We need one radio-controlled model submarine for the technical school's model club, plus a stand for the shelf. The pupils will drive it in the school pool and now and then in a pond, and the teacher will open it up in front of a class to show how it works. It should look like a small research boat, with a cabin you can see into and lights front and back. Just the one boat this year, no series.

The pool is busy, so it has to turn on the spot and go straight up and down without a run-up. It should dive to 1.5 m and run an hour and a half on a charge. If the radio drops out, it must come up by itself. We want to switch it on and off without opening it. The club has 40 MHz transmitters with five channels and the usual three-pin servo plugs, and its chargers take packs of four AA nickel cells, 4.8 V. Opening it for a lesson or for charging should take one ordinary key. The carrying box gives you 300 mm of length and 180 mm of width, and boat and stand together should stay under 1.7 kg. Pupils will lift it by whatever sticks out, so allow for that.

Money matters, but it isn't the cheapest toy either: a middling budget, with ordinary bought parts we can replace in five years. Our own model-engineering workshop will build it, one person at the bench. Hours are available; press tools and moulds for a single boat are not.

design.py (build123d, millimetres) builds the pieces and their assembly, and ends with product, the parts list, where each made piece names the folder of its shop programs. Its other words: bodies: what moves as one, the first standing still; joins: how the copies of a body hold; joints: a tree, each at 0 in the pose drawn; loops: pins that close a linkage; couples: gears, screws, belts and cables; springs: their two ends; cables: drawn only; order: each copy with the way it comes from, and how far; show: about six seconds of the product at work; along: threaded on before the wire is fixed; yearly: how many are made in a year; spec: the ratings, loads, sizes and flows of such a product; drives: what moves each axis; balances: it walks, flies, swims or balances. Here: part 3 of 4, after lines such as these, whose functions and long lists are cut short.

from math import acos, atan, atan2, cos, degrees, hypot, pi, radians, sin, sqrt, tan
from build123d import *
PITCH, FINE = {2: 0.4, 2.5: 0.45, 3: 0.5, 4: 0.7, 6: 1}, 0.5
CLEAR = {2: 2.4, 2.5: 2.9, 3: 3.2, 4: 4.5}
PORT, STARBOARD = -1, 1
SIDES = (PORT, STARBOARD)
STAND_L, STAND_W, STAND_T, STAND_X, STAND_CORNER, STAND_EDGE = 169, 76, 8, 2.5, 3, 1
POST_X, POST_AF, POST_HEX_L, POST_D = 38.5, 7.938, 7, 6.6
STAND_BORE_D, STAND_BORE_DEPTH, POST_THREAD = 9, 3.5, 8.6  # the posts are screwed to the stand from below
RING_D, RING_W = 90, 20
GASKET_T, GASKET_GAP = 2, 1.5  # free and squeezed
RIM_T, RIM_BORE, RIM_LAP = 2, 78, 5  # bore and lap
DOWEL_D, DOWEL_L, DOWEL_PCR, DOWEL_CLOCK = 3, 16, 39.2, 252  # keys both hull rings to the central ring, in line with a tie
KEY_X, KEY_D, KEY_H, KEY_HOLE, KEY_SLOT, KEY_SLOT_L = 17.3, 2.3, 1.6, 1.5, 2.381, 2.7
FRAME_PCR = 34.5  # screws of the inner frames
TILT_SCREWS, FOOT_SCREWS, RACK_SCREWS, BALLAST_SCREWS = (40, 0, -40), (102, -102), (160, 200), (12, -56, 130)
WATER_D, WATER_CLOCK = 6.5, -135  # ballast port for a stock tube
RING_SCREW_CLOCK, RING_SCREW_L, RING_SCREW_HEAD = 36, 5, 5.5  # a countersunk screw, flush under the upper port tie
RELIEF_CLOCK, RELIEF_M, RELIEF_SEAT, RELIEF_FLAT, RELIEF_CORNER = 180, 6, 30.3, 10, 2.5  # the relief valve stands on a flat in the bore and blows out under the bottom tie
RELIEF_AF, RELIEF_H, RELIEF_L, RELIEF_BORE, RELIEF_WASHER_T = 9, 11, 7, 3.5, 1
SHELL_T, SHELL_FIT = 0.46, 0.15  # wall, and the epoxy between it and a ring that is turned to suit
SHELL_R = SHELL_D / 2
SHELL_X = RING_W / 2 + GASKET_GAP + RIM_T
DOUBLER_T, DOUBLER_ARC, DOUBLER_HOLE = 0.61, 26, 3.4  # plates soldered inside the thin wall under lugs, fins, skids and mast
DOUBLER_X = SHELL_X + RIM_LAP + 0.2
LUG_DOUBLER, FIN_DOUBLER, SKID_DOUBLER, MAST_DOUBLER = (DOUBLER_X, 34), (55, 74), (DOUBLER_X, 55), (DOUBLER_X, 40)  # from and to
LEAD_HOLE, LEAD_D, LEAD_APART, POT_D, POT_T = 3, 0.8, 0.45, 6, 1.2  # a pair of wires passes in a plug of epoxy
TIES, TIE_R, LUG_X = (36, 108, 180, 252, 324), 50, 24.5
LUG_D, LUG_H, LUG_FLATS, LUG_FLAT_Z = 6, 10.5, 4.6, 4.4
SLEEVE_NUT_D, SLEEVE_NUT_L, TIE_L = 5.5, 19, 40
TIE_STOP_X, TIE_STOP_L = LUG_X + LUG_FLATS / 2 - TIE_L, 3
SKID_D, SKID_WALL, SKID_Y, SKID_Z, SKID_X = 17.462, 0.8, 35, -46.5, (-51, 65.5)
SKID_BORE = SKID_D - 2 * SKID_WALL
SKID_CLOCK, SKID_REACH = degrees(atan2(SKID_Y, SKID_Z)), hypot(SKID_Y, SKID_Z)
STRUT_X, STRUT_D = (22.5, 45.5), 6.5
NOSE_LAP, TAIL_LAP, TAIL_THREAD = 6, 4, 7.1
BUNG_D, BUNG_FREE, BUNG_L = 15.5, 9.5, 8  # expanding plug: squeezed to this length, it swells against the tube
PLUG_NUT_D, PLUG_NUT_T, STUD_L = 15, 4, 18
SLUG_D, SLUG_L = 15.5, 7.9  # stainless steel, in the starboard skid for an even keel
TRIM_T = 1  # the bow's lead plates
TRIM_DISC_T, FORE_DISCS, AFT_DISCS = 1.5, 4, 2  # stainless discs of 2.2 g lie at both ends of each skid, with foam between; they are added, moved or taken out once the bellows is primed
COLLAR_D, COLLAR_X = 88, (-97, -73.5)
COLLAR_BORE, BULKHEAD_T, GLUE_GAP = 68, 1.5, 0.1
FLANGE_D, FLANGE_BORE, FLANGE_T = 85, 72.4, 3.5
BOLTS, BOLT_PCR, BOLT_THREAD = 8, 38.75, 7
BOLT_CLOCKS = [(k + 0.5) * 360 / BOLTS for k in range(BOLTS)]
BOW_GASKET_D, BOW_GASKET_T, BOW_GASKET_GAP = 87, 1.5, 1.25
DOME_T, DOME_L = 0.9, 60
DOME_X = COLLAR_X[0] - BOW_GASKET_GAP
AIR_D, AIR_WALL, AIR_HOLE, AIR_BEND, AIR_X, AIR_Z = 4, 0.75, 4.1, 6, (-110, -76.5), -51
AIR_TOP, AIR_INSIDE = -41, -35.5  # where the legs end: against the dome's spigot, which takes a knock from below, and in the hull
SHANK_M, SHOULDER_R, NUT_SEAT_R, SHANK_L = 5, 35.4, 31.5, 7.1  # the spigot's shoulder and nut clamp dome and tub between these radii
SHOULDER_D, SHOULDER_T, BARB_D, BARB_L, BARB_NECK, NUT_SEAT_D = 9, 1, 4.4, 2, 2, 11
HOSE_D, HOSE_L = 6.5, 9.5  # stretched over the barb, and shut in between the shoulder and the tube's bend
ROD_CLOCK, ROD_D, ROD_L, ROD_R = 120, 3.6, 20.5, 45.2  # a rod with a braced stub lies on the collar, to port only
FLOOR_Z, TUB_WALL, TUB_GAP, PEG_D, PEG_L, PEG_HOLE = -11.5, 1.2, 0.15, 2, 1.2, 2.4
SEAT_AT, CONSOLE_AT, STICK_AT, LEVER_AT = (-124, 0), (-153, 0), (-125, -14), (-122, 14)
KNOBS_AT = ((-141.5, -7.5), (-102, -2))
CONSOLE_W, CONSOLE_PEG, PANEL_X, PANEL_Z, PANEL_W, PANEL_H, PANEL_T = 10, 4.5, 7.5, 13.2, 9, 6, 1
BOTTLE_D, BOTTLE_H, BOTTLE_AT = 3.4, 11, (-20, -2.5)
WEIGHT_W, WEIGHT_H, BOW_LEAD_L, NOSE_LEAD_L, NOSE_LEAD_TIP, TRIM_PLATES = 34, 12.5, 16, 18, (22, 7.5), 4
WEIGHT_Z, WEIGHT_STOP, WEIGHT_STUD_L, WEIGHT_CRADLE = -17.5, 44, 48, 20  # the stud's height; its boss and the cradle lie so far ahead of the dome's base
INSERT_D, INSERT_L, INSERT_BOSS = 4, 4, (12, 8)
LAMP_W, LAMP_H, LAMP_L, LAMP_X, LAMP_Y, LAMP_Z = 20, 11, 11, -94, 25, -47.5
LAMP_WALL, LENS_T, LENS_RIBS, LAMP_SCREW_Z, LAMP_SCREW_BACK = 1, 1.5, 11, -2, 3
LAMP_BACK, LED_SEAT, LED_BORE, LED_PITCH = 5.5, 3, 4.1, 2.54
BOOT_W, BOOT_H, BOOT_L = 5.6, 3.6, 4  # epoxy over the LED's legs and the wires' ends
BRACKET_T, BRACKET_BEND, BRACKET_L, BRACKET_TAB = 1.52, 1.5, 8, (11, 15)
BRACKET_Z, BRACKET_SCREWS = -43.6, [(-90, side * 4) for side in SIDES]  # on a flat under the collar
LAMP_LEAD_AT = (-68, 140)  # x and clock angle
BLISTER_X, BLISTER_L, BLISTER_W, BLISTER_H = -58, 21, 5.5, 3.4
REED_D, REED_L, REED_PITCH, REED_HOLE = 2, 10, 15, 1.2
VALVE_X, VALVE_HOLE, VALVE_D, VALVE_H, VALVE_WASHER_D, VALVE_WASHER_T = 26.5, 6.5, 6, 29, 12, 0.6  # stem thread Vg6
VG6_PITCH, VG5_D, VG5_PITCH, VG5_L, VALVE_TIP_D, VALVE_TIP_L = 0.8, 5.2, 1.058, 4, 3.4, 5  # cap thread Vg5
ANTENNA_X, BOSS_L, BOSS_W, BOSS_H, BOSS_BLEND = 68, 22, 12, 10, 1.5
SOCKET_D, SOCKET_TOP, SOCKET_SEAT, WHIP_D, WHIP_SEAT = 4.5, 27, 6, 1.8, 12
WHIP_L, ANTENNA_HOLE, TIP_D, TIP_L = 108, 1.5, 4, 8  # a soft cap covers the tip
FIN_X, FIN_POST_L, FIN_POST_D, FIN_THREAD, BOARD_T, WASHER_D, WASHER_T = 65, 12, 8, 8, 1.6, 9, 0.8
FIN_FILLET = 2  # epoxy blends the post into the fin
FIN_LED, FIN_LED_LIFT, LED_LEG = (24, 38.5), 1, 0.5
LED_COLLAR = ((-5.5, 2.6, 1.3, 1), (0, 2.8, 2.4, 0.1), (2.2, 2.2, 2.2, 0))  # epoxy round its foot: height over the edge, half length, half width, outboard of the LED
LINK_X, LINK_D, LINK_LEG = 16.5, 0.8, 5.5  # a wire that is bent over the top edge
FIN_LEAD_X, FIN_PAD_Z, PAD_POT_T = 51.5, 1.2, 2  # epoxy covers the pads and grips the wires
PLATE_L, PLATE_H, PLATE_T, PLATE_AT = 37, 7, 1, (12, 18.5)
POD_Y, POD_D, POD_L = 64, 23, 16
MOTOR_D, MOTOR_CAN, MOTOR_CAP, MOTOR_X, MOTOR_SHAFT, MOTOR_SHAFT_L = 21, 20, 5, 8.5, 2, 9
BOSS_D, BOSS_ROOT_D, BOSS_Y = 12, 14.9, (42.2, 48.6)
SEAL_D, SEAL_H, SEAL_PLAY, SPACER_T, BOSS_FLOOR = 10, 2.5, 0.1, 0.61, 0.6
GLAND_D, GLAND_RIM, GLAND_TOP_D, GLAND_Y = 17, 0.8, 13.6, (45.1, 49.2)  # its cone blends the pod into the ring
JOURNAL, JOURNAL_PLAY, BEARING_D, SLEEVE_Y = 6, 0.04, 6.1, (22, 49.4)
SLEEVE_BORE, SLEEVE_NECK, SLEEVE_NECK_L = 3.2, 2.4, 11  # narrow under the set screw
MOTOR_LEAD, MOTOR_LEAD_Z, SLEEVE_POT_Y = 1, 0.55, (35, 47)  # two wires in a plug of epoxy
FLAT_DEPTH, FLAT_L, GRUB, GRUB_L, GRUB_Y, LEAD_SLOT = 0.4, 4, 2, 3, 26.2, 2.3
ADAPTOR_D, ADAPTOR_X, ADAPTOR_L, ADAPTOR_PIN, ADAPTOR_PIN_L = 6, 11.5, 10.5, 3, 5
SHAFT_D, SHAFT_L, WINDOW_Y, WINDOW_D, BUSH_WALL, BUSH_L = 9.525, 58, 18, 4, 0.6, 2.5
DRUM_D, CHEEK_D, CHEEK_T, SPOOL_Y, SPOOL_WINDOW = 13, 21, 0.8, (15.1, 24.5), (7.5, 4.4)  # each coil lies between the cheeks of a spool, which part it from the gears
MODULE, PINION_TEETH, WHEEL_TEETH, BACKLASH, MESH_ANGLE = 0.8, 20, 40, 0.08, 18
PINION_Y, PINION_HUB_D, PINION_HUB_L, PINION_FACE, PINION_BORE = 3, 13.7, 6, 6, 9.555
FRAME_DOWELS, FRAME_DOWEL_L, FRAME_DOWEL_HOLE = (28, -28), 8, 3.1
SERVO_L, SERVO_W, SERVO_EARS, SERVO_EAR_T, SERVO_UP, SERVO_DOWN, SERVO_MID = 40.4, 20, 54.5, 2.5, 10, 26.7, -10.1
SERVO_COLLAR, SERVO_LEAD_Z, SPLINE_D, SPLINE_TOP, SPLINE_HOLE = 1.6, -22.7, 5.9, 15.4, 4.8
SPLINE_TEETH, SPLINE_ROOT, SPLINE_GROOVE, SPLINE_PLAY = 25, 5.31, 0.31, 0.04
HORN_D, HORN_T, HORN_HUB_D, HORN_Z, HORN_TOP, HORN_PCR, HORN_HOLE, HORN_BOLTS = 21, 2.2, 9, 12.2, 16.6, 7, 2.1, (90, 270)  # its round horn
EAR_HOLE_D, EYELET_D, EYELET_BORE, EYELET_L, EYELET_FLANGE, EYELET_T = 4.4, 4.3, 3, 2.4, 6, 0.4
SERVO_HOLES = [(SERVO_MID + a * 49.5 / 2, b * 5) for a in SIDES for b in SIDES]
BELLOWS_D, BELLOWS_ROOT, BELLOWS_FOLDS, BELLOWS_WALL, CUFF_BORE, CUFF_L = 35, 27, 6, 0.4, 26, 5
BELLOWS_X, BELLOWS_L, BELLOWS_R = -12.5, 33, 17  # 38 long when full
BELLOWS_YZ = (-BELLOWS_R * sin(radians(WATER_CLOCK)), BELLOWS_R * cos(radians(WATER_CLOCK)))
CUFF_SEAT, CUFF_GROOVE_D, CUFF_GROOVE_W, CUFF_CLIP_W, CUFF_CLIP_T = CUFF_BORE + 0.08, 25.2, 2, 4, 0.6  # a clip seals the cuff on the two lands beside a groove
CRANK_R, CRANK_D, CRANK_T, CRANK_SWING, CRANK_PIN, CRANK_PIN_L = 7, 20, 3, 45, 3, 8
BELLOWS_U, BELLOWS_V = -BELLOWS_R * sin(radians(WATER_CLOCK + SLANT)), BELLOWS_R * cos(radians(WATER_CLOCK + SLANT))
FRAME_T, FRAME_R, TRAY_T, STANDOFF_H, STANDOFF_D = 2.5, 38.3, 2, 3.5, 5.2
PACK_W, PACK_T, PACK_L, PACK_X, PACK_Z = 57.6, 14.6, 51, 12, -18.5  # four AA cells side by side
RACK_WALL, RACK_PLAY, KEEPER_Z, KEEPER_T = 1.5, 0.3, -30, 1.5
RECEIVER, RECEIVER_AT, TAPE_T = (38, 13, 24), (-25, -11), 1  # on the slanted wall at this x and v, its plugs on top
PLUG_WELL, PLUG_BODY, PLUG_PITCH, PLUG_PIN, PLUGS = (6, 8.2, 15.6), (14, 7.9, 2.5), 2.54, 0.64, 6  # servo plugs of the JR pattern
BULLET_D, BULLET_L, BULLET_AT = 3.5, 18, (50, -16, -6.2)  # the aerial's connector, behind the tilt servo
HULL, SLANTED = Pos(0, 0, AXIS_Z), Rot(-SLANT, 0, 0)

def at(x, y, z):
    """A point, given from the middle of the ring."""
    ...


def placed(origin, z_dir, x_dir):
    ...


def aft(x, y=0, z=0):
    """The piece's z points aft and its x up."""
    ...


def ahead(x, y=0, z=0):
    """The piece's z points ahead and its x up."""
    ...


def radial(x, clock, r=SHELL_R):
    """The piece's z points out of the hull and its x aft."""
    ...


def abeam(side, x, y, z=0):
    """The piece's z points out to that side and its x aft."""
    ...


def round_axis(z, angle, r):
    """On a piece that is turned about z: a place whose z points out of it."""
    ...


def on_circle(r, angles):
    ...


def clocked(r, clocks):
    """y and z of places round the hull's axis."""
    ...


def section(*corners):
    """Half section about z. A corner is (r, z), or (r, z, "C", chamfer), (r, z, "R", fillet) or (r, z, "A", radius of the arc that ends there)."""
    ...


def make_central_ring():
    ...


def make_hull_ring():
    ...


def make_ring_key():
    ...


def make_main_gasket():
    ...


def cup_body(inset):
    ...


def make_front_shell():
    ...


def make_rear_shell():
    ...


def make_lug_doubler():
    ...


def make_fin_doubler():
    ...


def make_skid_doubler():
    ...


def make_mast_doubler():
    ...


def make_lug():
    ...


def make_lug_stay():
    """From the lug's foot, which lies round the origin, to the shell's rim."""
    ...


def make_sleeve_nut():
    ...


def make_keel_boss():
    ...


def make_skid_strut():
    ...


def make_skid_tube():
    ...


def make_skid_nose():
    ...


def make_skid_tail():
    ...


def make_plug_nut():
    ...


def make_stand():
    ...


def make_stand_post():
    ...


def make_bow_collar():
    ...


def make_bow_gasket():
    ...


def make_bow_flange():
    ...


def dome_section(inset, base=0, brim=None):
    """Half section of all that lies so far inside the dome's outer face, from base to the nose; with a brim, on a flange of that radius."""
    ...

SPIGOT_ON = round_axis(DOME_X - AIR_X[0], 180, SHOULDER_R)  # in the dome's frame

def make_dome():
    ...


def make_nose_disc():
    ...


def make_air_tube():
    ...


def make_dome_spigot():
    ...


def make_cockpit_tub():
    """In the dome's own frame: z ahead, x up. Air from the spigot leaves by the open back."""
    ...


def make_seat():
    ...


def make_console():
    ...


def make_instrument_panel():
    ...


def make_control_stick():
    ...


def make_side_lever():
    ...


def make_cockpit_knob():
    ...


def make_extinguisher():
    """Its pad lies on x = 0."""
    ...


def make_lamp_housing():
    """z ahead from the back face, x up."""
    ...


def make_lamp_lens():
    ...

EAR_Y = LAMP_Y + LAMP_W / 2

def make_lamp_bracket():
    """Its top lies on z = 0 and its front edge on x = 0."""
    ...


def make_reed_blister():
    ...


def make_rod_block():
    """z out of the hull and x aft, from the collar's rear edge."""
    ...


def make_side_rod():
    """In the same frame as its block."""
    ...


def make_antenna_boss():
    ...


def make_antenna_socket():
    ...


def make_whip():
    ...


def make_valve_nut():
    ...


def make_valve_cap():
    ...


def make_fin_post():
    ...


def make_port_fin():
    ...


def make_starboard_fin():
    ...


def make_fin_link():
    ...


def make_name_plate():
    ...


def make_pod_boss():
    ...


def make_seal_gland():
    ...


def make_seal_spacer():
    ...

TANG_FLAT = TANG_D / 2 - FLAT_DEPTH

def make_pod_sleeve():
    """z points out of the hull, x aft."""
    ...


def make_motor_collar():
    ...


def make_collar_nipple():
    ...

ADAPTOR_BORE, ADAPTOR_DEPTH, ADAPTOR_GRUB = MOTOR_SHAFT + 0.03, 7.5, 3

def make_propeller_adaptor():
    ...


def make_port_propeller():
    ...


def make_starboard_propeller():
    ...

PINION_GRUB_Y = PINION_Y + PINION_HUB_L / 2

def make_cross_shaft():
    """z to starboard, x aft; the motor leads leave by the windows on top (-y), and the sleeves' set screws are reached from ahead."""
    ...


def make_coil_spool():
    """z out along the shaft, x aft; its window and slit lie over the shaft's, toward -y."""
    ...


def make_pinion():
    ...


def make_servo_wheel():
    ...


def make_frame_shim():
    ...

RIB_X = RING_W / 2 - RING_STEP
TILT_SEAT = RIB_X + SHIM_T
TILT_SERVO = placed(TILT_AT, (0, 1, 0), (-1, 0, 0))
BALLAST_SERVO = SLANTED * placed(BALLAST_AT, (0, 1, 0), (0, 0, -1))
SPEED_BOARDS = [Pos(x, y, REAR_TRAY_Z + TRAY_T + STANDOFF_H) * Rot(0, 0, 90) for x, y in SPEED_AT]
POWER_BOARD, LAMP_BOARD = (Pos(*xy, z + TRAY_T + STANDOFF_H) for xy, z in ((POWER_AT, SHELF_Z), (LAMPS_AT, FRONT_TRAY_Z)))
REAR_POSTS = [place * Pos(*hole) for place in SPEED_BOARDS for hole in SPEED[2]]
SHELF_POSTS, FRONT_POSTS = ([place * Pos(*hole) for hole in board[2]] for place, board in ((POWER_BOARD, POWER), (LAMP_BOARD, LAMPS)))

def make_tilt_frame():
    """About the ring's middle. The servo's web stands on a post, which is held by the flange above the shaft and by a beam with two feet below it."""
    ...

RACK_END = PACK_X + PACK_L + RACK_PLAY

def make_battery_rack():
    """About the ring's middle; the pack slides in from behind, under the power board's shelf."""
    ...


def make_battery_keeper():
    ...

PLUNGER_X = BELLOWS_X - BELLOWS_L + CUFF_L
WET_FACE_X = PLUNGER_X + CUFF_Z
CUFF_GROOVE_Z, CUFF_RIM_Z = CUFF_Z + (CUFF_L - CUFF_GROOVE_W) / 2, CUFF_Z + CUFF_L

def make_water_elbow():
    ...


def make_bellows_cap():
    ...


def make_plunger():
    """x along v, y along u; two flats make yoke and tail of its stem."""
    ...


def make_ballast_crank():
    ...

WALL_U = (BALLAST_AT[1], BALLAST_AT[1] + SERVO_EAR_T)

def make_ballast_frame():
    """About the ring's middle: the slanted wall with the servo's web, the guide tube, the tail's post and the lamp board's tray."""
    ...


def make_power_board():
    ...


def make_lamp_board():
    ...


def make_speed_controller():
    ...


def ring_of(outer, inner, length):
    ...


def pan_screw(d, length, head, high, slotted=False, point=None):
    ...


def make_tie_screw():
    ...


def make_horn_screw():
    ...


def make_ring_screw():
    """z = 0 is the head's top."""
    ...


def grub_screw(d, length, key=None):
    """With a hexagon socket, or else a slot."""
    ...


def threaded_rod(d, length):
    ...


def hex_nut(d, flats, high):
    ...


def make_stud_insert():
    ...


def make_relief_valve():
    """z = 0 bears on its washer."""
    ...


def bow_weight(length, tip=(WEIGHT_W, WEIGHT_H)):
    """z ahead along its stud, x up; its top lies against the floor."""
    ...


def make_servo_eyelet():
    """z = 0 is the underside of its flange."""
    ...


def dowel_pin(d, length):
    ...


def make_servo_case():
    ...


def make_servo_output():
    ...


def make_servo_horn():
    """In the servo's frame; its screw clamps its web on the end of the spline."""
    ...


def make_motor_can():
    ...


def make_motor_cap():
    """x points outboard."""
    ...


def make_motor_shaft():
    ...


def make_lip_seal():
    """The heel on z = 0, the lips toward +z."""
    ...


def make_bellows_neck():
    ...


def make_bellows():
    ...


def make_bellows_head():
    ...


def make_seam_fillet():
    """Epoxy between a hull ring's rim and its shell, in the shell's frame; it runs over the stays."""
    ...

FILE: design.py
def make_fin_fillet():
    """Epoxy round a fin's post; z = 0 is the fin's inner face."""
    with BuildPart() as blend:
        revolve(section((FIN_POST_D / 2, 0), (FIN_POST_D / 2 + FIN_FILLET, 0), (FIN_POST_D / 2, FIN_FILLET, "A", 2 * FIN_FILLET)), Axis.Z)
    return blend.part


def make_spigot_bedding():
    """Epoxy between the spigot's shoulder and the dome, in the dome's frame."""
    with BuildPart() as bed:
        with BuildSketch(Plane(SPIGOT_ON)):
            Circle(SHOULDER_D / 2)
            Circle(SHANK_M / 2, mode=Mode.SUBTRACT)
        extrude(amount=-2)
        revolve(dome_section(0), Axis.Z, mode=Mode.SUBTRACT)
    return bed.part


def make_shell_potting():
    """Epoxy round two wires; z = 0 is the shell's outer face."""
    under, stem = -SHELL_T - 0.1, (LEAD_HOLE - GLUE_GAP) / 2
    with BuildPart() as plug:
        revolve(section((0, under - POT_T), (POT_D / 2, under - POT_T, "R", 1), (POT_D / 2, under), (stem, under), (stem, 0.2), (0, 0.2)), Axis.Z)
        with Locations(*[(side * LEAD_APART, 0) for side in SIDES]):
            Hole(LEAD_D / 2)
    return plug.part


def make_pad_potting():
    """Epoxy over a fin's two pads; z = 0 is the fin's inner face."""
    with BuildPart() as blob:
        revolve(section((0, 0), (POT_D / 2 + 0.5, 0), (POT_D / 2 + 0.5, PAD_POT_T, "R", 1.5), (0, PAD_POT_T)), Axis.Z)
        with Locations(*[(0, side * FIN_PAD_Z) for side in SIDES]):
            Hole(LEAD_D / 2)
    return blob.part


def make_fin_potting():
    """Epoxy round the foot and legs of a fin's LED; z = 0 is the top edge, and y points outboard from the LED."""
    with BuildPart() as collar:
        for z, long, wide, y in LED_COLLAR:
            with BuildSketch(Plane.XY.offset(z)):
                with Locations((0, y)):
                    Ellipse(long, wide)
        loft(ruled=True)
        with Locations((0, LED_LEG / 2)):
            Box(PLATE_L, BOARD_T, PLATE_H, align=(Align.CENTER, Align.MIN, Align.MAX), mode=Mode.SUBTRACT)
        with Locations((0, 0, FIN_LED_LIFT)):
            add(make_led(), mode=Mode.SUBTRACT)
    return collar.part


def make_lamp_potting():
    """Epoxy behind a headlight's LED, in the housing's frame."""
    with BuildPart() as boot:
        with BuildSketch():
            SlotOverall(BOOT_W, BOOT_H, rotation=90)
        extrude(amount=-BOOT_L)
        fillet(boot.edges().group_by(Axis.Z)[0], 0.8)
        Cylinder((LED_BORE - GLUE_GAP) / 2, LED_SEAT - 1, align=(Align.CENTER, Align.CENTER, Align.MIN))
        with Locations(*[(0, side * LED_PITCH / 2) for side in SIDES]):
            Hole(LEAD_D / 2)
    return boot.part


def make_tube_potting():
    """Epoxy round the air tube, inside the front shell and in its frame."""
    with BuildPart() as plug:
        with BuildSketch(Plane(round_axis(-AIR_X[1] - SHELL_X, 180, 0.3 - AIR_INSIDE))):
            Circle(AIR_D / 2 + 2)
            Circle(AIR_D / 2, mode=Mode.SUBTRACT)
        extrude(amount=SHELL_R + AIR_INSIDE)
        add(cup_body(SHELL_T), mode=Mode.INTERSECT)
    return plug.part


def make_sleeve_potting():
    with BuildPart() as plug:
        with BuildSketch():
            Circle((SLEEVE_BORE - GLUE_GAP) / 2)
            with Locations(*[(0, side * MOTOR_LEAD_Z) for side in SIDES]):
                Circle(MOTOR_LEAD / 2, mode=Mode.SUBTRACT)
        extrude(amount=SLEEVE_POT_Y[1] - SLEEVE_POT_Y[0])
    return plug.part

def make_whip_tip():
    with BuildPart() as tip:
        revolve(section((0, 0), (WHIP_D / 2, 0), (WHIP_D / 2, TIP_D / 2 - TIP_L), (TIP_D / 2, TIP_D / 2 - TIP_L), (TIP_D / 2, 0), (0, TIP_D / 2, "A", -TIP_D / 2)), Axis.Z)
    return tip.part


def make_neck_clip():
    with BuildPart() as clip:
        add(ring_of(BELLOWS_ROOT + 2 * CUFF_CLIP_T, BELLOWS_ROOT - 0.06, CUFF_CLIP_W))
        with Locations(*[Rot(0, 0, a) * Pos(BELLOWS_ROOT / 2 + 1.9, 0, CUFF_CLIP_W / 2) for a in (-15, 15)]):
            Box(3.2, CUFF_CLIP_T, 3)
    return clip.part


def make_battery():
    with BuildPart() as pack:
        with BuildSketch():
            SlotOverall(PACK_W, PACK_T, rotation=90)
            with Locations(*[(side * (PACK_T / 2 + 3), k * (PACK_W - PACK_T) / 3) for side in SIDES for k in (-1, 0, 1)]):
                Circle(4, mode=Mode.SUBTRACT)
        extrude(amount=PACK_L)
    return pack.part


WELL_FLOOR = RECEIVER[0] / 2 - PLUG_WELL[0]


def make_receiver():
    with BuildPart() as receiver:
        Box(*RECEIVER)
        fillet(receiver.edges().filter_by(Axis.Y), 1.5)
        with Locations((RECEIVER[0] / 2, 0)):
            Box(*PLUG_WELL, align=(Align.MAX, Align.CENTER, Align.CENTER), mode=Mode.SUBTRACT)
        with BuildSketch(Plane.YZ.offset(WELL_FLOOR)):
            with GridLocations(PLUG_PITCH, PLUG_PITCH, 3, PLUGS):
                Rectangle(PLUG_PIN, PLUG_PIN)
        extrude(amount=PLUG_WELL[0] - 0.5)
    return receiver.part


def make_servo_plug():
    """x from its mouth to the end that the wires leave."""
    with BuildPart() as plug:
        with BuildSketch(Plane.YZ) as face:
            Rectangle(*PLUG_BODY[1:])
            chamfer(face.vertices().group_by(Axis.Y)[-1], 0.5)
        extrude(amount=PLUG_BODY[0])
        with BuildSketch(Plane.YZ):
            with GridLocations(PLUG_PITCH, 0, 3, 1):
                Rectangle(PLUG_PIN - 0.04, PLUG_PIN - 0.04)
        extrude(amount=PLUG_WELL[0], mode=Mode.SUBTRACT)
    return plug.part


def slab_of(sizes):
    with BuildPart() as slab:
        Box(*sizes)
    return slab.part


def make_led():
    with BuildPart() as led:
        revolve(section((0, 0), (1.9, 0), (1.9, 1), (1.5, 1), (1.5, 3.7), (0, 5.2, "A", -1.5)), Axis.Z)
        with Locations(*[(side * LED_PITCH / 2, 0, -2) for side in SIDES]):
            Box(LED_LEG, LED_LEG, 4)
    return led.part


def make_reed_switch():
    with BuildPart() as reed:
        revolve(section((0, -REED_L / 2 - 1), (0.25, -REED_L / 2 - 1), (0.25, -REED_L / 2), (REED_D / 2, -REED_L / 2, "R", 0.6),
                        (REED_D / 2, REED_L / 2, "R", 0.6), (0.25, REED_L / 2), (0.25, REED_L / 2 + 1), (0, REED_L / 2 + 1)), Axis.Z)
    return reed.part


VALVE_FOOT, VALVE_SEAL_D, VALVE_SEAL_T = (-4.5, -3.2), 10.5, 2.5  # the curved wall squeezes the seal by 16 to 29%


def make_air_valve():
    top, tip = VALVE_H + VG5_L, VALVE_H + VG5_L + VALVE_TIP_L
    with BuildPart() as valve:
        revolve(section((1.2, VALVE_FOOT[0]), (VALVE_WASHER_D / 2, VALVE_FOOT[0], "C", 0.4), (VALVE_WASHER_D / 2, VALVE_FOOT[1]), (VALVE_D / 2, VALVE_FOOT[1]),
                        (VALVE_D / 2, VALVE_H, "C", 0.3), (VG5_D / 2, VALVE_H), (VG5_D / 2, top, "C", 0.5), (VALVE_TIP_D / 2, top), (VALVE_TIP_D / 2, tip), (1.2, tip)), Axis.Z)
    return valve.part


# ---------------------------------------------------------------- the boat
FIN_Y = SHELL_R + FIN_POST_L
LAMPS_ON = [ahead(LAMP_X, side * LAMP_Y, LAMP_Z) for side in SIDES]
MOTORS_ON = [placed(at(MOTOR_X, side * POD_Y, 0), (1, 0, 0), (0, side, 0)) for side in SIDES]
SKIDS_ON = [(side * SKID_Y, SKID_Z) for side in SIDES]
SERVOS_ON = [HULL * TILT_SERVO, HULL * BALLAST_SERVO]
HORNS_ON = [SERVOS_ON[0] * Rot(0, 0, 180 / WHEEL_TEETH - MESH_ANGLE), SERVOS_ON[1] * Rot(0, 0, 180)]
BUNG_X = SKID_X[1] - TAIL_LAP - BUNG_L
SLUG_X = SKID_X[0] + NOSE_LAP
PACKING_X = SLUG_X + SLUG_L + FORE_DISCS * TRIM_DISC_T
TRIM_X = BUNG_X - PLUG_NUT_T - AFT_DISCS * TRIM_DISC_T
DISCS_X = [SLUG_X + SLUG_L + k * TRIM_DISC_T for k in range(FORE_DISCS)] + [TRIM_X + k * TRIM_DISC_T for k in range(AFT_DISCS)]
NOSE_LEAD_X = DOME_X - WEIGHT_STOP + NOSE_LEAD_L  # the rear faces of the bow's weights
BOW_LEAD_X = NOSE_LEAD_X + BOW_LEAD_L
PLATES_X = [BOW_LEAD_X + (k + 1) * TRIM_T for k in range(TRIM_PLATES)]
SPACER_Y = BOSS_Y[0] + BOSS_FLOOR + SEAL_PLAY + SEAL_H
RELIEF_ON = radial(0, RELIEF_CLOCK, RELIEF_SEAT) * Rot(180, 0, 0)
EARS_ON = [SERVOS_ON[0] * Pos(*hole, SERVO_EAR_T) for hole in SERVO_HOLES] + [SERVOS_ON[1] * Pos(*hole) * Rot(180, 0, 0) for hole in SERVO_HOLES]
RECEIVER_U = WALL_U[0] - TAPE_T - RECEIVER[1] / 2
RECEIVER_ON = HULL * SLANTED * placed((RECEIVER_AT[0], RECEIVER_U, RECEIVER_AT[1]), (1, 0, 0), (0, 0, 1))
PLUG_PLACES = [((PLUGS - 1) / 2 - k) * PLUG_PITCH for k in range(PLUGS)]  # from aft: battery, tilt servo, both speed controllers, lamp board, ballast servo
PLUNGER_ON = HULL * SLANTED * placed((WET_FACE_X, BELLOWS_U, BELLOWS_V), (-1, 0, 0), (0, 0, 1))
FIN_TOPS = [Pos(at(FIN_X + FIN_LED[0], side * (FIN_Y - LED_LEG / 2), FIN_LED[1])) * Rot(0, 0, 90 - 90 * side) for side in SIDES]

if __name__ == "__main__":
    lug, stay, sleeve_nut, tie_screw, hull_ring, gasket = make_lug(), make_lug_stay(), make_sleeve_nut(), make_tie_screw(), make_hull_ring(), make_main_gasket()
    keel_boss, stand_post, strut, fin_post = make_keel_boss(), make_stand_post(), make_skid_strut(), make_fin_post()
    skid_tube, skid_nose, skid_tail, plug_nut = make_skid_tube(), make_skid_nose(), make_skid_tail(), make_plug_nut()
    bung, stud, slug = ring_of(SKID_BORE + 0.3, 4, BUNG_L), threaded_rod(4, STUD_L), ring_of(SLUG_D, 0, SLUG_L)
    packing, trim_disc, tie_stop = ring_of(SLUG_D, 0, TRIM_X - PACKING_X), ring_of(SLUG_D, 0, TRIM_DISC_T), grub_screw(3, TIE_STOP_L, 1.5)
    housing, lens, led, blister, reed, plate, knob = make_lamp_housing(), make_lamp_lens(), make_led(), make_reed_blister(), make_reed_switch(), make_name_plate(), make_cockpit_knob()
    boss, seal, sleeve, collar, adaptor = make_pod_boss(), make_lip_seal(), make_pod_sleeve(), make_motor_collar(), make_propeller_adaptor()
    can, cap, motor_shaft, set_screw = make_motor_can(), make_motor_cap(), make_motor_shaft(), grub_screw(GRUB, GRUB_L, 0.9)
    servo, output, controller, washer = make_servo_case(), make_servo_output(), make_speed_controller(), ring_of(WASHER_D, CLEAR[3], WASHER_T)
    anchor_screw, fin_screw, flange_screw = pan_screw(3, 10, 5.6, 1.8, True), pan_screw(3, 8, 5.6, 1.8, True), pan_screw(2.5, 12, 5, 1.8, True)
    collar_screw, bracket_screw, stand_screw = grub_screw(GRUB, GRUB_L), pan_screw(2, 6, 4, 1.6), pan_screw(4, 12, 8, 3.1)
    frame_screw, horn_screw, horn, crank_screw, servo_plug = pan_screw(3, 10, 5.6, 2.4), make_horn_screw(), make_servo_horn(), pan_screw(2, 5, 4, 1.6), make_servo_plug()
    lug_doubler, link, fin_potting, pad_potting, lamp_potting = make_lug_doubler(), make_fin_link(), make_fin_potting(), make_pad_potting(), make_lamp_potting()
    skid_doubler, fin_doubler, nipple, shell_potting, sleeve_potting = make_skid_doubler(), make_fin_doubler(), make_collar_nipple(), make_shell_potting(), make_sleeve_potting()
    ring_key, seam_fillet, fin_fillet, trim_plate, neck_clip = make_ring_key(), make_seam_fillet(), make_fin_fillet(), bow_weight(TRIM_T), make_neck_clip()
    gland, spacer, spool, eyelet, frame_dowel = make_seal_gland(), make_seal_spacer(), make_coil_spool(), make_servo_eyelet(), dowel_pin(DOWEL_D, FRAME_DOWEL_L)
    small_tapper, tapper = pan_screw(2.2, 6.5, 4.2, 1.8, point=1.8), pan_screw(2.9, 9.5, 5.5, 2.4, point=2.3)
    assembly = Compound(children=[
        aft(0) * make_central_ring(),  # Central ring-1
        ahead(-SHELL_X) * make_front_shell(),  # Front shell-1
        aft(SHELL_X) * make_rear_shell(),  # Rear shell-1
        *[place * hull_ring for place in (ahead(RIM_T - SHELL_X) * Rot(0, 0, -DOWEL_CLOCK), aft(SHELL_X - RIM_T) * Rot(0, 0, DOWEL_CLOCK))],  # Hull ring
        *[radial(end * KEY_X, DOWEL_CLOCK, SHELL_R - SHELL_T) * ring_key for end in SIDES],  # Ring key
        *[place * seam_fillet for place in (ahead(-SHELL_X), aft(SHELL_X))],  # Seam fillet
        aft(-DOWEL_L / 2, *clocked(DOWEL_PCR, [DOWEL_CLOCK])[0]) * dowel_pin(DOWEL_D, DOWEL_L),  # Ring dowel-1
        radial(0, RING_SCREW_CLOCK, RING_D / 2) * Rot(0, 0, 55) * make_ring_screw(),  # Ring screw-1
        RELIEF_ON * ring_of(RELIEF_AF, RELIEF_M, RELIEF_WASHER_T),  # Relief washer-1
        RELIEF_ON * Pos(0, 0, RELIEF_WASHER_T) * Rot(0, 0, 30) * make_relief_valve(),  # Relief valve-1
        *[aft(end * (RING_W + GASKET_GAP) / 2) * gasket for end in SIDES],  # Main gasket
        *[radial(end * LUG_X, clock) * lug for end in SIDES for clock in TIES],  # Lug
        *[radial(end * LUG_X, clock) * Rot(0, 0, 90 + 90 * end) * stay for end in SIDES for clock in TIES],  # Lug stay
        *[facing(end * DOUBLER_X) * Rot(0, 0, end * clock - DOUBLER_ARC / 2) * lug_doubler for end, facing in zip(SIDES, (ahead, aft)) for clock in TIES],  # Lug doubler
        *[aft(LUG_FLATS / 2 - LUG_X, *yz) * sleeve_nut for yz in clocked(TIE_R, TIES)],  # Sleeve nut
        *[ahead(-LUG_FLATS / 2 - LUG_X, *yz) * anchor_screw for yz in clocked(TIE_R, TIES)],  # Anchor screw
        *[aft(LUG_FLATS / 2 + LUG_X, *yz) * tie_screw for yz in clocked(TIE_R, TIES)],  # Tie screw
        *[aft(TIE_STOP_X, *yz) * tie_stop for yz in clocked(TIE_R, TIES)],  # Tie stop
        *[radial(end * POST_X, 180) * keel_boss for end in SIDES],  # Keel boss
        Pos(STAND_X, 0, 0) * make_stand(),  # Stand-1
        *[Pos(end * POST_X, 0, STAND_T) * stand_post for end in SIDES],  # Stand post
        *[Pos(end * POST_X, 0, STAND_BORE_DEPTH) * Rot(180, 0, 0) * stand_screw for end in SIDES],  # Stand screw
        *[radial(x, -side * SKID_CLOCK) * strut for side in SIDES for x in STRUT_X],  # Skid strut
        *[aft(SKID_DOUBLER[0]) * Rot(0, 0, -side * SKID_CLOCK - DOUBLER_ARC / 2) * skid_doubler for side in SIDES],  # Skid doubler
        *[placed(at(SKID_X[0], y, z), (1, 0, 0), (0, -y, -z)) * skid_tube for y, z in SKIDS_ON],  # Skid tube
        *[ahead(SKID_X[0], *yz) * skid_nose for yz in SKIDS_ON],  # Skid nose
        *[aft(SKID_X[1], *yz) * skid_tail for yz in SKIDS_ON],  # Skid tail
        *[aft(BUNG_X, *yz) * bung for yz in SKIDS_ON],  # Plug rubber
        *[ahead(BUNG_X, *yz) * plug_nut for yz in SKIDS_ON],  # Plug nut
        *[aft(BUNG_X - PLUG_NUT_T + STUD_L, *yz) * stud for yz in SKIDS_ON],  # Plug stud
        aft(SLUG_X, *SKIDS_ON[1]) * slug,  # Skid slug-1
        aft(SLUG_X, *SKIDS_ON[0]) * slug,  # Skid spacer-1
        *[aft(PACKING_X, *yz) * packing for yz in SKIDS_ON],  # Skid packing
        *[aft(x, *yz) * trim_disc for yz in SKIDS_ON for x in DISCS_X],  # Trim disc
        aft(DOME_X - WEIGHT_STOP, 0, WEIGHT_Z) * make_stud_insert(),  # Stud insert-1
        ahead(DOME_X - WEIGHT_STOP - INSERT_L, 0, WEIGHT_Z) * threaded_rod(3, WEIGHT_STUD_L),  # Lead stud-1
        ahead(NOSE_LEAD_X, 0, WEIGHT_Z) * bow_weight(NOSE_LEAD_L, NOSE_LEAD_TIP),  # Nose lead-1
        ahead(BOW_LEAD_X, 0, WEIGHT_Z) * bow_weight(BOW_LEAD_L),  # Bow lead-1
        *[ahead(x, 0, WEIGHT_Z) * trim_plate for x in PLATES_X],  # Trim plate
        aft(PLATES_X[-1], 0, WEIGHT_Z) * ring_of(7, CLEAR[3], 0.5),  # Lead washer-1
        aft(PLATES_X[-1] + 0.5, 0, WEIGHT_Z) * hex_nut(3, 5.5, 2.4),  # Lead nut-1
        ahead(COLLAR_X[1]) * make_bow_collar(),  # Bow collar-1
        ahead(COLLAR_X[0] - BOW_GASKET_GAP / 2) * make_bow_gasket(),  # Bow gasket-1
        ahead(DOME_X) * make_dome(),  # Dome-1
        ahead(DOME_X - DOME_T) * make_bow_flange(),  # Bow flange-1
        *[ahead(DOME_X - DOME_T - FLANGE_T, *yz) * flange_screw for yz in clocked(BOLT_PCR, BOLT_CLOCKS)],  # Flange screw
        ahead(DOME_X - DOME_L) * make_nose_disc(),  # Nose disc-1
        Pos(at(AIR_X[0], 0, AIR_Z)) * make_air_tube(),  # Air tube-1
        ahead(-SHELL_X) * make_tube_potting(),  # Tube potting-1
        Pos(at(AIR_X[0], 0, -SHOULDER_R)) * make_dome_spigot(),  # Dome spigot-1
        ahead(DOME_X) * make_spigot_bedding(),  # Spigot bedding-1
        Pos(at(AIR_X[0], 0, -NUT_SEAT_R)) * hex_nut(SHANK_M, 8, 2.5),  # Spigot nut-1
        Pos(at(AIR_X[0], 0, -SHOULDER_R - SHOULDER_T - HOSE_L)) * ring_of(HOSE_D, AIR_D - 0.4, HOSE_L),  # Air hose-1
        ahead(DOME_X) * make_cockpit_tub(),  # Cockpit tub-1
        Pos(at(*SEAT_AT, FLOOR_Z)) * make_seat(),  # Seat-1
        Pos(at(*CONSOLE_AT, FLOOR_Z)) * make_console(),  # Console-1
        aft(CONSOLE_AT[0] + PANEL_X, 0, FLOOR_Z + PANEL_Z) * make_instrument_panel(),  # Instrument panel-1
        Pos(at(*STICK_AT, FLOOR_Z)) * make_control_stick(),  # Control stick-1
        Pos(at(*LEVER_AT, FLOOR_Z)) * make_side_lever(),  # Side lever-1
        *[Pos(at(*xy, FLOOR_Z)) * knob for xy in KNOBS_AT],  # Cockpit knob
        Pos(at(COLLAR_X[0], *BOTTLE_AT)) * make_extinguisher(),  # Extinguisher-1
        Pos(at(LAMP_X, 0, BRACKET_Z)) * make_lamp_bracket(),  # Lamp bracket-1
        *[Pos(at(*xy, BRACKET_Z - BRACKET_T)) * Rot(180, 0, 0) * bracket_screw for xy in BRACKET_SCREWS],  # Bracket screw
        *[place * housing for place in LAMPS_ON],  # Lamp housing
        *[place * Pos(0, 0, LAMP_L - LENS_T) * lens for place in LAMPS_ON],  # Lamp lens
        *[place * Pos(0, 0, LED_SEAT - 1) * Rot(0, 0, 90) * led for place in LAMPS_ON],  # Headlight LED
        *[place * lamp_potting for place in LAMPS_ON],  # Lamp potting
        *[abeam(side, LAMP_X - LAMP_SCREW_BACK, EAR_Y + BRACKET_T, LAMP_Z + LAMP_SCREW_Z) * small_tapper for side in SIDES],  # Lamp screw
        *[abeam(side, BLISTER_X, SHELL_R) * blister for side in SIDES],  # Reed blister
        *[aft(BLISTER_X, side * (SHELL_R + REED_D / 2)) * reed for side in SIDES],  # Reed switch
        radial(COLLAR_X[1], ROD_CLOCK) * make_rod_block(),  # Rod block-1
        radial(COLLAR_X[1], ROD_CLOCK) * make_side_rod(),  # Side rod-1
        aft(MAST_DOUBLER[0]) * Rot(0, 0, -DOUBLER_ARC / 2) * make_mast_doubler(),  # Mast doubler-1
        radial(VALVE_X, 0) * make_air_valve(),  # Air valve-1
        radial(VALVE_X, 0, SHELL_R + VALVE_FOOT[1]) * ring_of(VALVE_SEAL_D, VALVE_D, VALVE_SEAL_T),  # Valve seal-1
        radial(VALVE_X, 0) * ring_of(VALVE_WASHER_D, VALVE_D + 0.3, VALVE_WASHER_T),  # Valve washer-1
        radial(VALVE_X, 0, SHELL_R + VALVE_WASHER_T) * make_valve_nut(),  # Valve nut-1
        radial(VALVE_X, 0, SHELL_R + VALVE_H) * Rot(0, 0, -125) * make_valve_cap(),  # Valve cap-1
        radial(ANTENNA_X, 0) * make_antenna_boss(),  # Antenna boss-1
        radial(ANTENNA_X, 0, SHELL_R + BOSS_H - SOCKET_SEAT) * make_antenna_socket(),  # Antenna socket-1
        radial(ANTENNA_X, 0, SHELL_R + SOCKET_TOP - WHIP_SEAT) * make_whip(),  # Whip-1
        radial(ANTENNA_X, 0, SHELL_R + SOCKET_TOP - WHIP_SEAT + WHIP_L) * make_whip_tip(),  # Whip tip-1
        *[abeam(side, FIN_X, SHELL_R) * fin_post for side in SIDES],  # Fin post
        *[aft(FIN_DOUBLER[0]) * Rot(0, 0, -side * 90 - DOUBLER_ARC / 2) * fin_doubler for side in SIDES],  # Fin doubler
        placed(at(FIN_X, -FIN_Y - BOARD_T, 0), (0, 1, 0), (-1, 0, 0)) * make_port_fin(),  # Port fin-1
        placed(at(FIN_X, FIN_Y + BOARD_T, 0), (0, -1, 0), (1, 0, 0)) * make_starboard_fin(),  # Starboard fin-1
        *[abeam(side, FIN_X, FIN_Y) * Rot(180, 0, 0) * fin_fillet for side in SIDES],  # Fin fillet
        *[abeam(side, FIN_X, FIN_Y + BOARD_T) * washer for side in SIDES],  # Fin washer
        *[abeam(side, FIN_X, FIN_Y + BOARD_T + WASHER_T) * fin_screw for side in SIDES],  # Fin screw
        *[abeam(side, FIN_X + PLATE_AT[0], FIN_Y + BOARD_T, PLATE_AT[1]) * plate for side in SIDES],  # Name plate
        *[place * Pos(0, 0, FIN_LED_LIFT) * led for place in FIN_TOPS],  # Fin LED
        *[place * fin_potting for place in FIN_TOPS],  # Fin potting
        *[abeam(side, FIN_LEAD_X, FIN_Y) * Rot(180, 0, 0) * pad_potting for side in SIDES],  # Pad potting
        *[Pos(at(FIN_X + LINK_X, side * (FIN_Y + BOARD_T / 2), FIN_LED[1] - BOARD_T / 2 + LINK_D)) * Rot(0, 0, 90) * link for side in SIDES],  # Fin link
        *[abeam(side, 0, BOSS_Y[0]) * boss for side in SIDES],  # Pod boss
        *[abeam(side, 0, y) * Rot(turn, 0, 0) * seal for y, turn in ((SPACER_Y + SPACER_T, 0), (SPACER_Y, 180)) for side in SIDES],  # Lip seal
        *[abeam(side, 0, SPACER_Y) * spacer for side in SIDES],  # Seal spacer
        *[abeam(side, 0, GLAND_Y[0]) * gland for side in SIDES],  # Seal gland
        *[abeam(side, 0, SLEEVE_Y[0]) * sleeve for side in SIDES],  # Pod sleeve
        *[place * Pos(0, 0, -MOTOR_X) * collar for place in MOTORS_ON],  # Motor collar
        *[place * can for place in MOTORS_ON],  # Motor can
        *[place * cap for place in MOTORS_ON],  # Motor end cap
        *[place * motor_shaft for place in MOTORS_ON],  # Motor shaft
        *[abeam(side, 0, POD_Y + POD_D / 2) * nipple for side in SIDES],  # Collar nipple
        *[abeam(side, 0, POD_Y + MOTOR_D / 2 + GRUB_L) * collar_screw for side in SIDES],  # Collar screw
        *[abeam(side, 0, SLEEVE_POT_Y[0]) * sleeve_potting for side in SIDES],  # Sleeve potting
        *[aft(ADAPTOR_X, side * POD_Y) * adaptor for side in SIDES],  # Propeller adaptor
        *[placed(at(ADAPTOR_X + ADAPTOR_GRUB, side * POD_Y, -MOTOR_SHAFT / 2 - 2), (0, 0, -1), (1, 0, 0)) * grub_screw(2, 2, 0.9) for side in SIDES],  # Adaptor screw
        aft(ADAPTOR_X + ADAPTOR_L, -POD_Y) * Rot(0, 0, 35) * make_port_propeller(),  # Port propeller-1
        aft(ADAPTOR_X + ADAPTOR_L, POD_Y) * Rot(0, 0, -35) * make_starboard_propeller(),  # Starboard propeller-1
        abeam(STARBOARD, 0, 0) * make_cross_shaft(),  # Cross shaft-1
        *[abeam(side, 0, SPOOL_Y[0]) * Rot(0, 0, 90 - 90 * side) * spool for side in SIDES],  # Coil spool
        *[Pos(at(0, side * WINDOW_Y, SHAFT_D / 2 + 0.3 - BUSH_L)) * ring_of(WINDOW_D, WINDOW_D - 2 * BUSH_WALL, BUSH_L) for side in SIDES],  # Shaft bush
        *[radial(x, -side * clock) * Rot(0, 0, turn) * shell_potting for x, clock, turn in ((*LAMP_LEAD_AT, 0), (FIN_LEAD_X, 90, 90)) for side in SIDES],  # Shell potting
        abeam(STARBOARD, 0, PINION_Y) * make_pinion(),  # Pinion-1
        *[ahead(-TANG_FLAT - GRUB_L, side * GRUB_Y) * set_screw for side in SIDES],  # Set screw
        aft(SHAFT_D / 2 - FLAT_DEPTH + GRUB_L, PINION_GRUB_Y) * set_screw,  # Set screw-3
        *[aft(0, *yz) * frame_dowel for yz in clocked(FRAME_PCR, FRAME_DOWELS)],  # Frame dowel
        placed(at(RIB_X, 0, 0), (1, 0, 0), (0, 1, 0)) * make_frame_shim(),  # Frame shim-1
        HULL * make_tilt_frame(),  # Tilt frame-1
        HULL * make_ballast_frame(),  # Ballast frame-1
        HULL * make_battery_rack(),  # Battery rack-1
        *[aft(TILT_SEAT + FRAME_T, *yz) * frame_screw for yz in clocked(FRAME_PCR, TILT_SCREWS + FOOT_SCREWS)],  # Frame screw
        *[aft(RIB_X + FRAME_T, *yz) * frame_screw for yz in clocked(FRAME_PCR, RACK_SCREWS)],  # Frame screw
        *[ahead(-RIB_X - FRAME_T, *yz) * frame_screw for yz in clocked(FRAME_PCR, BALLAST_SCREWS)],  # Frame screw
        SERVOS_ON[0] * servo,  # Servo case-1
        SERVOS_ON[1] * servo,  # Ballast servo case-1
        HORNS_ON[0] * output,  # Servo output-1
        HORNS_ON[1] * output,  # Ballast servo output-1
        *[place * horn for place in HORNS_ON],  # Servo horn
        *[place * eyelet for place in EARS_ON],  # Servo eyelet
        *[place * Pos(0, 0, EYELET_T) * tapper for place in EARS_ON],  # Servo screw
        HORNS_ON[0] * Pos(0, 0, HORN_TOP) * make_servo_wheel(),  # Servo wheel-1
        HORNS_ON[1] * Pos(0, 0, HORN_TOP) * make_ballast_crank(),  # Ballast crank-1
        *[HORNS_ON[0] * Pos(*xy, HORN_TOP - HORN_T) * Rot(180, 0, 0) * bracket_screw for xy in on_circle(HORN_PCR, HORN_BOLTS)],  # Wheel screw
        *[HORNS_ON[1] * Pos(*xy, HORN_TOP - HORN_T) * Rot(180, 0, 0) * crank_screw for xy in on_circle(HORN_PCR, HORN_BOLTS)],  # Crank screw
        *[place * Pos(0, 0, HORN_TOP) * horn_screw for place in HORNS_ON],  # Horn screw
        HORNS_ON[1] * Pos(CRANK_R, 0, HORN_TOP) * dowel_pin(CRANK_PIN, CRANK_PIN_L),  # Crank pin-1

        radial(0, WATER_CLOCK, BELLOWS_R) * make_water_elbow(),  # Water elbow-1
        ahead(BELLOWS_X, *BELLOWS_YZ) * make_bellows(),  # Bellows-1
        ahead(BELLOWS_X, *BELLOWS_YZ) * make_bellows_neck(),  # Bellows neck-1
        ahead(BELLOWS_X, *BELLOWS_YZ) * make_bellows_head(),  # Bellows head-1
        *[ahead(x - (CUFF_L - CUFF_CLIP_W) / 2, *BELLOWS_YZ) * Rot(0, 0, 180) * neck_clip for x in (BELLOWS_X, PLUNGER_X)],  # Neck clip
        aft(BELLOWS_X - CUFF_RIM_Z, *BELLOWS_YZ) * make_bellows_cap(),  # Bellows cap-1
        PLUNGER_ON * make_plunger(),  # Plunger-1
        aft(PACK_X, 0, PACK_Z) * make_battery(),  # Battery-1
        aft(RACK_END, 0, KEEPER_Z) * make_battery_keeper(),  # Battery keeper-1
        aft(RACK_END + KEEPER_T, 0, KEEPER_Z) * tapper,  # Keeper screw-1
        RECEIVER_ON * Pos(0, -(RECEIVER[1] + TAPE_T) / 2, 0) * slab_of((RECEIVER[0] - 4, TAPE_T, RECEIVER[2] - 4)),  # Foam tape-1
        RECEIVER_ON * make_receiver(),  # Receiver-1
        *[RECEIVER_ON * Pos(WELL_FLOOR, 0, z) * servo_plug for z in PLUG_PLACES],  # Servo plug
        aft(*BULLET_AT) * ring_of(BULLET_D, 0, BULLET_L),  # Aerial connector-1
        HULL * POWER_BOARD * make_power_board(),  # Power board-1
        HULL * LAMP_BOARD * make_lamp_board(),  # Lamp board-1
        *[HULL * place * controller for place in SPEED_BOARDS],  # Speed controller
        *[HULL * post * Pos(0, 0, BOARD_T) * small_tapper for post in FRONT_POSTS + SHELF_POSTS + REAR_POSTS],  # Board screw
    ])

YELLOW, ORANGE = "#e8c410 paint", "#e89a18 paint"
MADE = {
    "Central ring": ("PVC", ORANGE), "Front shell": ("steel DC01", YELLOW), "Rear shell": ("steel DC01", YELLOW), "Hull ring": ("PVC", YELLOW),
    "Lug doubler": ("steel DC01", YELLOW), "Skid doubler": ("steel DC01", YELLOW), "Fin doubler": ("steel DC01", YELLOW), "Mast doubler": ("steel DC01", YELLOW),
    "Main gasket": ("rubber NR", "#3a2a24 rubber"), "Lug": ("brass C360", YELLOW), "Lug stay": ("brass C260", YELLOW), "Sleeve nut": ("brass C360", "#8a7560 brass"),
    "Keel boss": ("brass C360", YELLOW), "Stand": ("beech", YELLOW), "Stand post": ("brass C360", "#6b5a3c brass"),
    "Skid strut": ("brass C360", YELLOW), "Skid tube": ("copper", YELLOW), "Skid nose": ("PVC", YELLOW), "Skid tail": ("PVC", YELLOW), "Plug nut": ("aluminium 6061-T6", "aluminium"),
    "Bow collar": ("PVC", YELLOW), "Bow gasket": ("rubber NR", "#8c3418 rubber"), "Dome": ("PETG", "clear"), "Bow flange": ("aluminium 6061-T6", YELLOW), "Nose disc": ("ABS", YELLOW),
    "Air tube": ("stainless steel 304", "#c8a050 paint"), "Dome spigot": ("brass C360", "brass"), "Ring key": ("brass C360", "brass"),
    "Cockpit tub": ("PA12", YELLOW), "Seat": ("PA12", "#2a7ad8 paint"), "Console": ("PA12", YELLOW), "Instrument panel": ("ABS", "black plastic"),
    "Control stick": ("PA12", "#d8c8a0 paint"), "Side lever": ("PA12", "black plastic"), "Cockpit knob": ("PA12", "dark grey plastic"), "Extinguisher": ("PA12", "#7a2018 paint"),
    "Lamp bracket": ("brass C260", YELLOW), "Lamp housing": ("PA12", YELLOW), "Lamp lens": ("acrylic", "clear"), "Reed blister": ("PA12", YELLOW),
    "Rod block": ("PA12", YELLOW), "Side rod": ("PA12", "#3c3c48 paint"), "Valve nut": ("brass C360", YELLOW), "Fin link": ("copper", YELLOW),
    "Valve cap": ("brass C360", "chrome"), "Antenna boss": ("PA12", YELLOW), "Antenna socket": ("brass C360", YELLOW), "Whip": ("phosphor bronze", "black paint"),
    "Fin post": ("brass C360", YELLOW), "Port fin": ("FR4", YELLOW), "Starboard fin": ("FR4", YELLOW), "Name plate": ("ABS", YELLOW),
    "Pod boss": ("brass C360", ORANGE), "Pod sleeve": ("brass C360", ORANGE), "Motor collar": ("brass C360", ORANGE), "Collar nipple": ("brass C360", ORANGE),
    "Seal gland": ("brass C360", ORANGE), "Seal spacer": ("brass C260", "brass"), "Coil spool": ("PA12", "light grey plastic"), "Frame shim": ("aluminium 5052-H32", "aluminium"),
    "Propeller adaptor": ("brass C360", "#8a7560 brass"), "Port propeller": ("PA12", "#3c3028 plastic"), "Starboard propeller": ("PA12", "#3c3028 plastic"),
    "Cross shaft": ("aluminium 6061-T6", "aluminium"), "Pinion": ("brass C360", "brass"), "Servo wheel": ("acetal (POM)", "white plastic"), "Ballast crank": ("brass C360", "brass"),
    "Tilt frame": ("PA12", "light grey plastic"), "Ballast frame": ("PA12", "light grey plastic"), "Battery rack": ("PA12", "light grey plastic"), "Plunger": ("acetal (POM)", "white plastic"),
    "Battery keeper": ("acetal (POM)", "white plastic"), "Water elbow": ("copper", "copper"), "Bellows cap": ("PVC", "grey plastic"),
    "Power board": ("FR4", "green"), "Lamp board": ("FR4", "green"), "Speed controller": ("FR4", "green"),
}


def thread(male, d, start, end, pitch=None):
    return {"male": male, "d": d, "pitch": pitch or PITCH[d], "from": [0, 0, start], "to": [0, 0, end]}


def machine_screw(d, length, finish, standard="ISO 1580 slotted pan head screw"):
    return {"bought": f"{standard} M{d}x{length}, stainless A2", "material": "stainless steel 304", "finish": finish, "threads": [thread(True, d, 0, -length)]}


def stainless(name):
    return {"bought": name, "material": "stainless steel 304", "finish": "stainless steel"}


def lead_weight(shape, volume):
    return {"bought": f"lead trim weight, {shape}", "material": "lead", "finish": "grey", "grams": round(11.3 * volume / 1000, 1)}


SERVO, STRONG_SERVO = "hobby servo standard 40 g, plastic gears, 0.4 N m", "hobby servo standard 55 g, metal gears, 1 N m"
MOTOR = "small brushed DC motor 140, round can 21 x 25, 6 V, 12500 rpm, 1 A stall"
BELLOWS = "bellows 35 x 39 with two cuffs of 26 x 5, polyethylene"
VALVE = "clamp-in bicycle valve, Presta type, Vg6 stem"
BOUGHT = {
    "Tie screw": {**stainless(f"ISO4762 M3x{TIE_L}"), "finish": "#7a726c steel"}, "Stand screw": stainless("ISO7045 M4x12"), "Bracket screw": stainless("ISO7045 M2x6"), "Plug stud": stainless(f"ROD M4x{STUD_L}"),
    "Lamp screw": stainless("TAPPING 2.2x6.5"), "Fin washer": {**stainless("large washer ISO7093 M3, 9 x 0.8, stainless A2"), "finish": YELLOW},
    "Tie stop": stainless(f"ISO4026 M3x{TIE_STOP_L}"), "Ring dowel": stainless(f"ISO2338 {DOWEL_D}x{DOWEL_L}"), "Wheel screw": stainless("ISO7045 M2x6"), "Crank screw": stainless("ISO7045 M2x5"),
    "Ring screw": {**machine_screw(3, RING_SCREW_L, ORANGE, "ISO 2009 slotted countersunk screw"), "threads": [thread(True, 3, -1.4, -RING_SCREW_L)]},
    "Anchor screw": machine_screw(3, 10, YELLOW), "Fin screw": machine_screw(3, 8, YELLOW), "Flange screw": machine_screw(2.5, 12, YELLOW), "Collar screw": machine_screw(GRUB, GRUB_L, ORANGE, "ISO 4766 slotted set screw"),
    "Frame screw": stainless("ISO7045 M3x10"), "Horn screw": machine_screw(3, 5, "stainless steel", "ISO 7380-2 flanged button head screw"),
    "Set screw": stainless(f"ISO4026 M{GRUB}x{GRUB_L}"), "Adaptor screw": stainless("ISO4026 M2x2"), "Crank pin": stainless(f"ISO2338 {CRANK_PIN}x{CRANK_PIN_L}"),
    "Servo screw": stainless("TAPPING 2.9x9.5"), "Keeper screw": stainless("TAPPING 2.9x9.5"), "Board screw": stainless("TAPPING 2.2x6.5"),
    "Frame dowel": stainless(f"ISO2338 {DOWEL_D}x{FRAME_DOWEL_L}"), "Spigot nut": stainless(f"ISO4035 M{SHANK_M}x{FINE}"),
    "Lead stud": stainless(f"ROD M3x{WEIGHT_STUD_L}"), "Lead washer": stainless("ISO7089 M3"), "Lead nut": stainless("ISO4032 M3"),
    "Stud insert": {"bought": f"INSERT M3x{INSERT_L}", "material": "brass", "finish": "brass"},
    "Servo eyelet": {"bought": f"brass eyelet for a servo's ear, {EYELET_BORE} x {EYELET_D} x {EYELET_L}", "material": "brass", "finish": "brass", "grams": 0.2},
    "Relief valve": {"bought": f"miniature relief valve, male M{RELIEF_M}, opens at 0.2 bar, acetal with a stainless spring and an EPDM seal", "material": "pom", "finish": "white plastic",
                     "grams": 1.5, "threads": [thread(True, RELIEF_M, 0, -RELIEF_L)]},
    "Relief washer": {"bought": f"sealing washer {RELIEF_M} x {RELIEF_AF} x {RELIEF_WASHER_T}, nylon", "material": "PA6", "finish": "white plastic", "grams": 0.04},
    **{name: {"bought": unit, "material": "pa6, glass-filled", "finish": "black plastic", "grams": grams} for name, unit, grams in (("Servo case", SERVO, 38.8), ("Ballast servo case", STRONG_SERVO, 53.8))},
    **{name: {"bought": unit, "material": "brass", "finish": "brass", "grams": 1.2, "threads": [thread(False, 3, SPLINE_TOP, SPLINE_TOP - SPLINE_HOLE)]}
       for name, unit in (("Servo output", SERVO), ("Ballast servo output", STRONG_SERVO))},
    "Servo horn": {"bought": f"round horn {HORN_D} mm for a spline of {SPLINE_TEETH} teeth", "material": "pom", "finish": "white plastic", "grams": 1.1},
    "Servo plug": {"bought": "servo plug, JR pattern, 3 ways at 2.54, gold contacts, 3 A and 5 A for seconds", "material": "PA6", "finish": "black plastic", "grams": 0.4},
    "Aerial connector": {"bought": "gold bullet connector 2 mm, plug and socket in their sleeves", "material": "brass", "finish": "black plastic", "grams": 0.6},
    "Motor can": {"bought": MOTOR, "material": "steel", "finish": "zinc steel", "grams": 17},
    "Motor end cap": {"bought": MOTOR, "material": "PA6", "finish": "#d8d8dc plastic", "grams": 1.5},
    "Motor shaft": {"bought": MOTOR, "material": "steel", "finish": "steel", "grams": 0.7},
    "Lip seal": {"bought": f"U-cup lip seal {JOURNAL} x {SEAL_D} x {SEAL_H}, NBR", "material": "rubber NBR", "finish": "black rubber", "grams": 0.12},
    "Bellows": {"bought": BELLOWS, "material": "LDPE", "finish": "red plastic", "grams": 1.5, "flexible": True},
    **{name: {"bought": BELLOWS, "material": "LDPE", "finish": "red plastic", "grams": 0.2} for name in ("Bellows neck", "Bellows head")},
    "Neck clip": {"bought": f"spring band clip {BELLOWS_ROOT} mm for a cuff, stainless", "material": "stainless spring steel 301", "finish": "stainless steel", "grams": 1.8, "flexible": True},
    "Battery": {"bought": "NiMH battery pack 4 x AA flat, 4.8 V 2000 mAh, with leads and a keyed JST VH plug", "material": "steel", "finish": "#2c7a3c plastic", "grams": 112},
    "Receiver": {"bought": "radio control receiver, 5 channels, 40 MHz FM, 4.8 V 12 mA", "material": "ABS", "finish": "black plastic", "grams": 16},
    "Foam tape": {"bought": "double-sided foam tape 1 mm", "material": "foam", "finish": "white", "grams": 0.2},
    "Headlight LED": {"bought": "LED 3", "finish": "clear"}, "Fin LED": {"bought": "LED 3", "finish": "#b01020 plastic"},
    "Reed switch": {"bought": "reed switch, glass 2 x 10, normally open, 0.5 A", "material": "glass", "finish": "clear", "grams": 0.1},
    "Air valve": {"bought": VALVE, "material": "brass", "finish": "brass", "grams": 7,
                  "threads": [thread(True, VALVE_D, 0, VALVE_H, VG6_PITCH), thread(True, VG5_D, VALVE_H, VALVE_H + VG5_L, VG5_PITCH)]},
    "Valve seal": {"bought": f"valve sealing washer {VALVE_D} x {VALVE_SEAL_D} x {VALVE_SEAL_T}, EPDM", "material": "rubber EPDM", "finish": "black rubber", "grams": 0.15},
    "Valve washer": {"bought": "valve rim washer 6.3 x 12 x 0.6", "material": "brass", "finish": "chrome", "grams": 0.3},
    "Air hose": {"bought": "rubber hose 3.6 x 6.5, EPDM", "material": "rubber EPDM", "finish": "black rubber", "grams": 0.3},
    "Plug rubber": {"bought": f"rubber bung {BUNG_D} x {BUNG_FREE} of a bottle lamp adapter", "material": "rubber EPDM", "finish": "black rubber", "grams": 1.8},
    "Skid slug": stainless(f"stainless steel trim weight, rod {SLUG_D} x {SLUG_L}"), "Trim disc": stainless(f"stainless steel trim weight, disc {SLUG_D} x {TRIM_DISC_T}"),
    "Bow lead": lead_weight(f"block {WEIGHT_W} x {WEIGHT_H} x {BOW_LEAD_L}, drilled", bow_weight(BOW_LEAD_L).volume),
    "Nose lead": lead_weight(f"block {WEIGHT_W} x {WEIGHT_H} x {NOSE_LEAD_L}, pared and drilled", bow_weight(NOSE_LEAD_L, NOSE_LEAD_TIP).volume),
    "Trim plate": lead_weight(f"sheet {WEIGHT_W} x {WEIGHT_H} x {TRIM_T}, punched", bow_weight(TRIM_T).volume),
    "Shaft bush": {"bought": "neoprene sleeving 4 x 2.8, cut and slit as a grommet", "material": "rubber CR", "finish": "black rubber", "grams": 0.02},
    **{name: {"bought": "two-part potting resin, epoxy", "material": "epoxy resin", "finish": finish, "grams": grams}
       for name, finish, grams in (("Shell potting", YELLOW, 0.04), ("Sleeve potting", "clear", 0.09), ("Tube potting", "clear", 0.2), ("Spigot bedding", "clear", 0.03),
                                   ("Lamp potting", "black plastic", 0.1), ("Fin potting", YELLOW, 0.06), ("Pad potting", YELLOW, 0.07), ("Seam fillet", YELLOW, 0.6), ("Fin fillet", YELLOW, 0.05))},
    "Whip tip": {"bought": "rubber end cap for wire of 1.8 mm", "material": "rubber CR", "finish": "black rubber", "grams": 0.1},
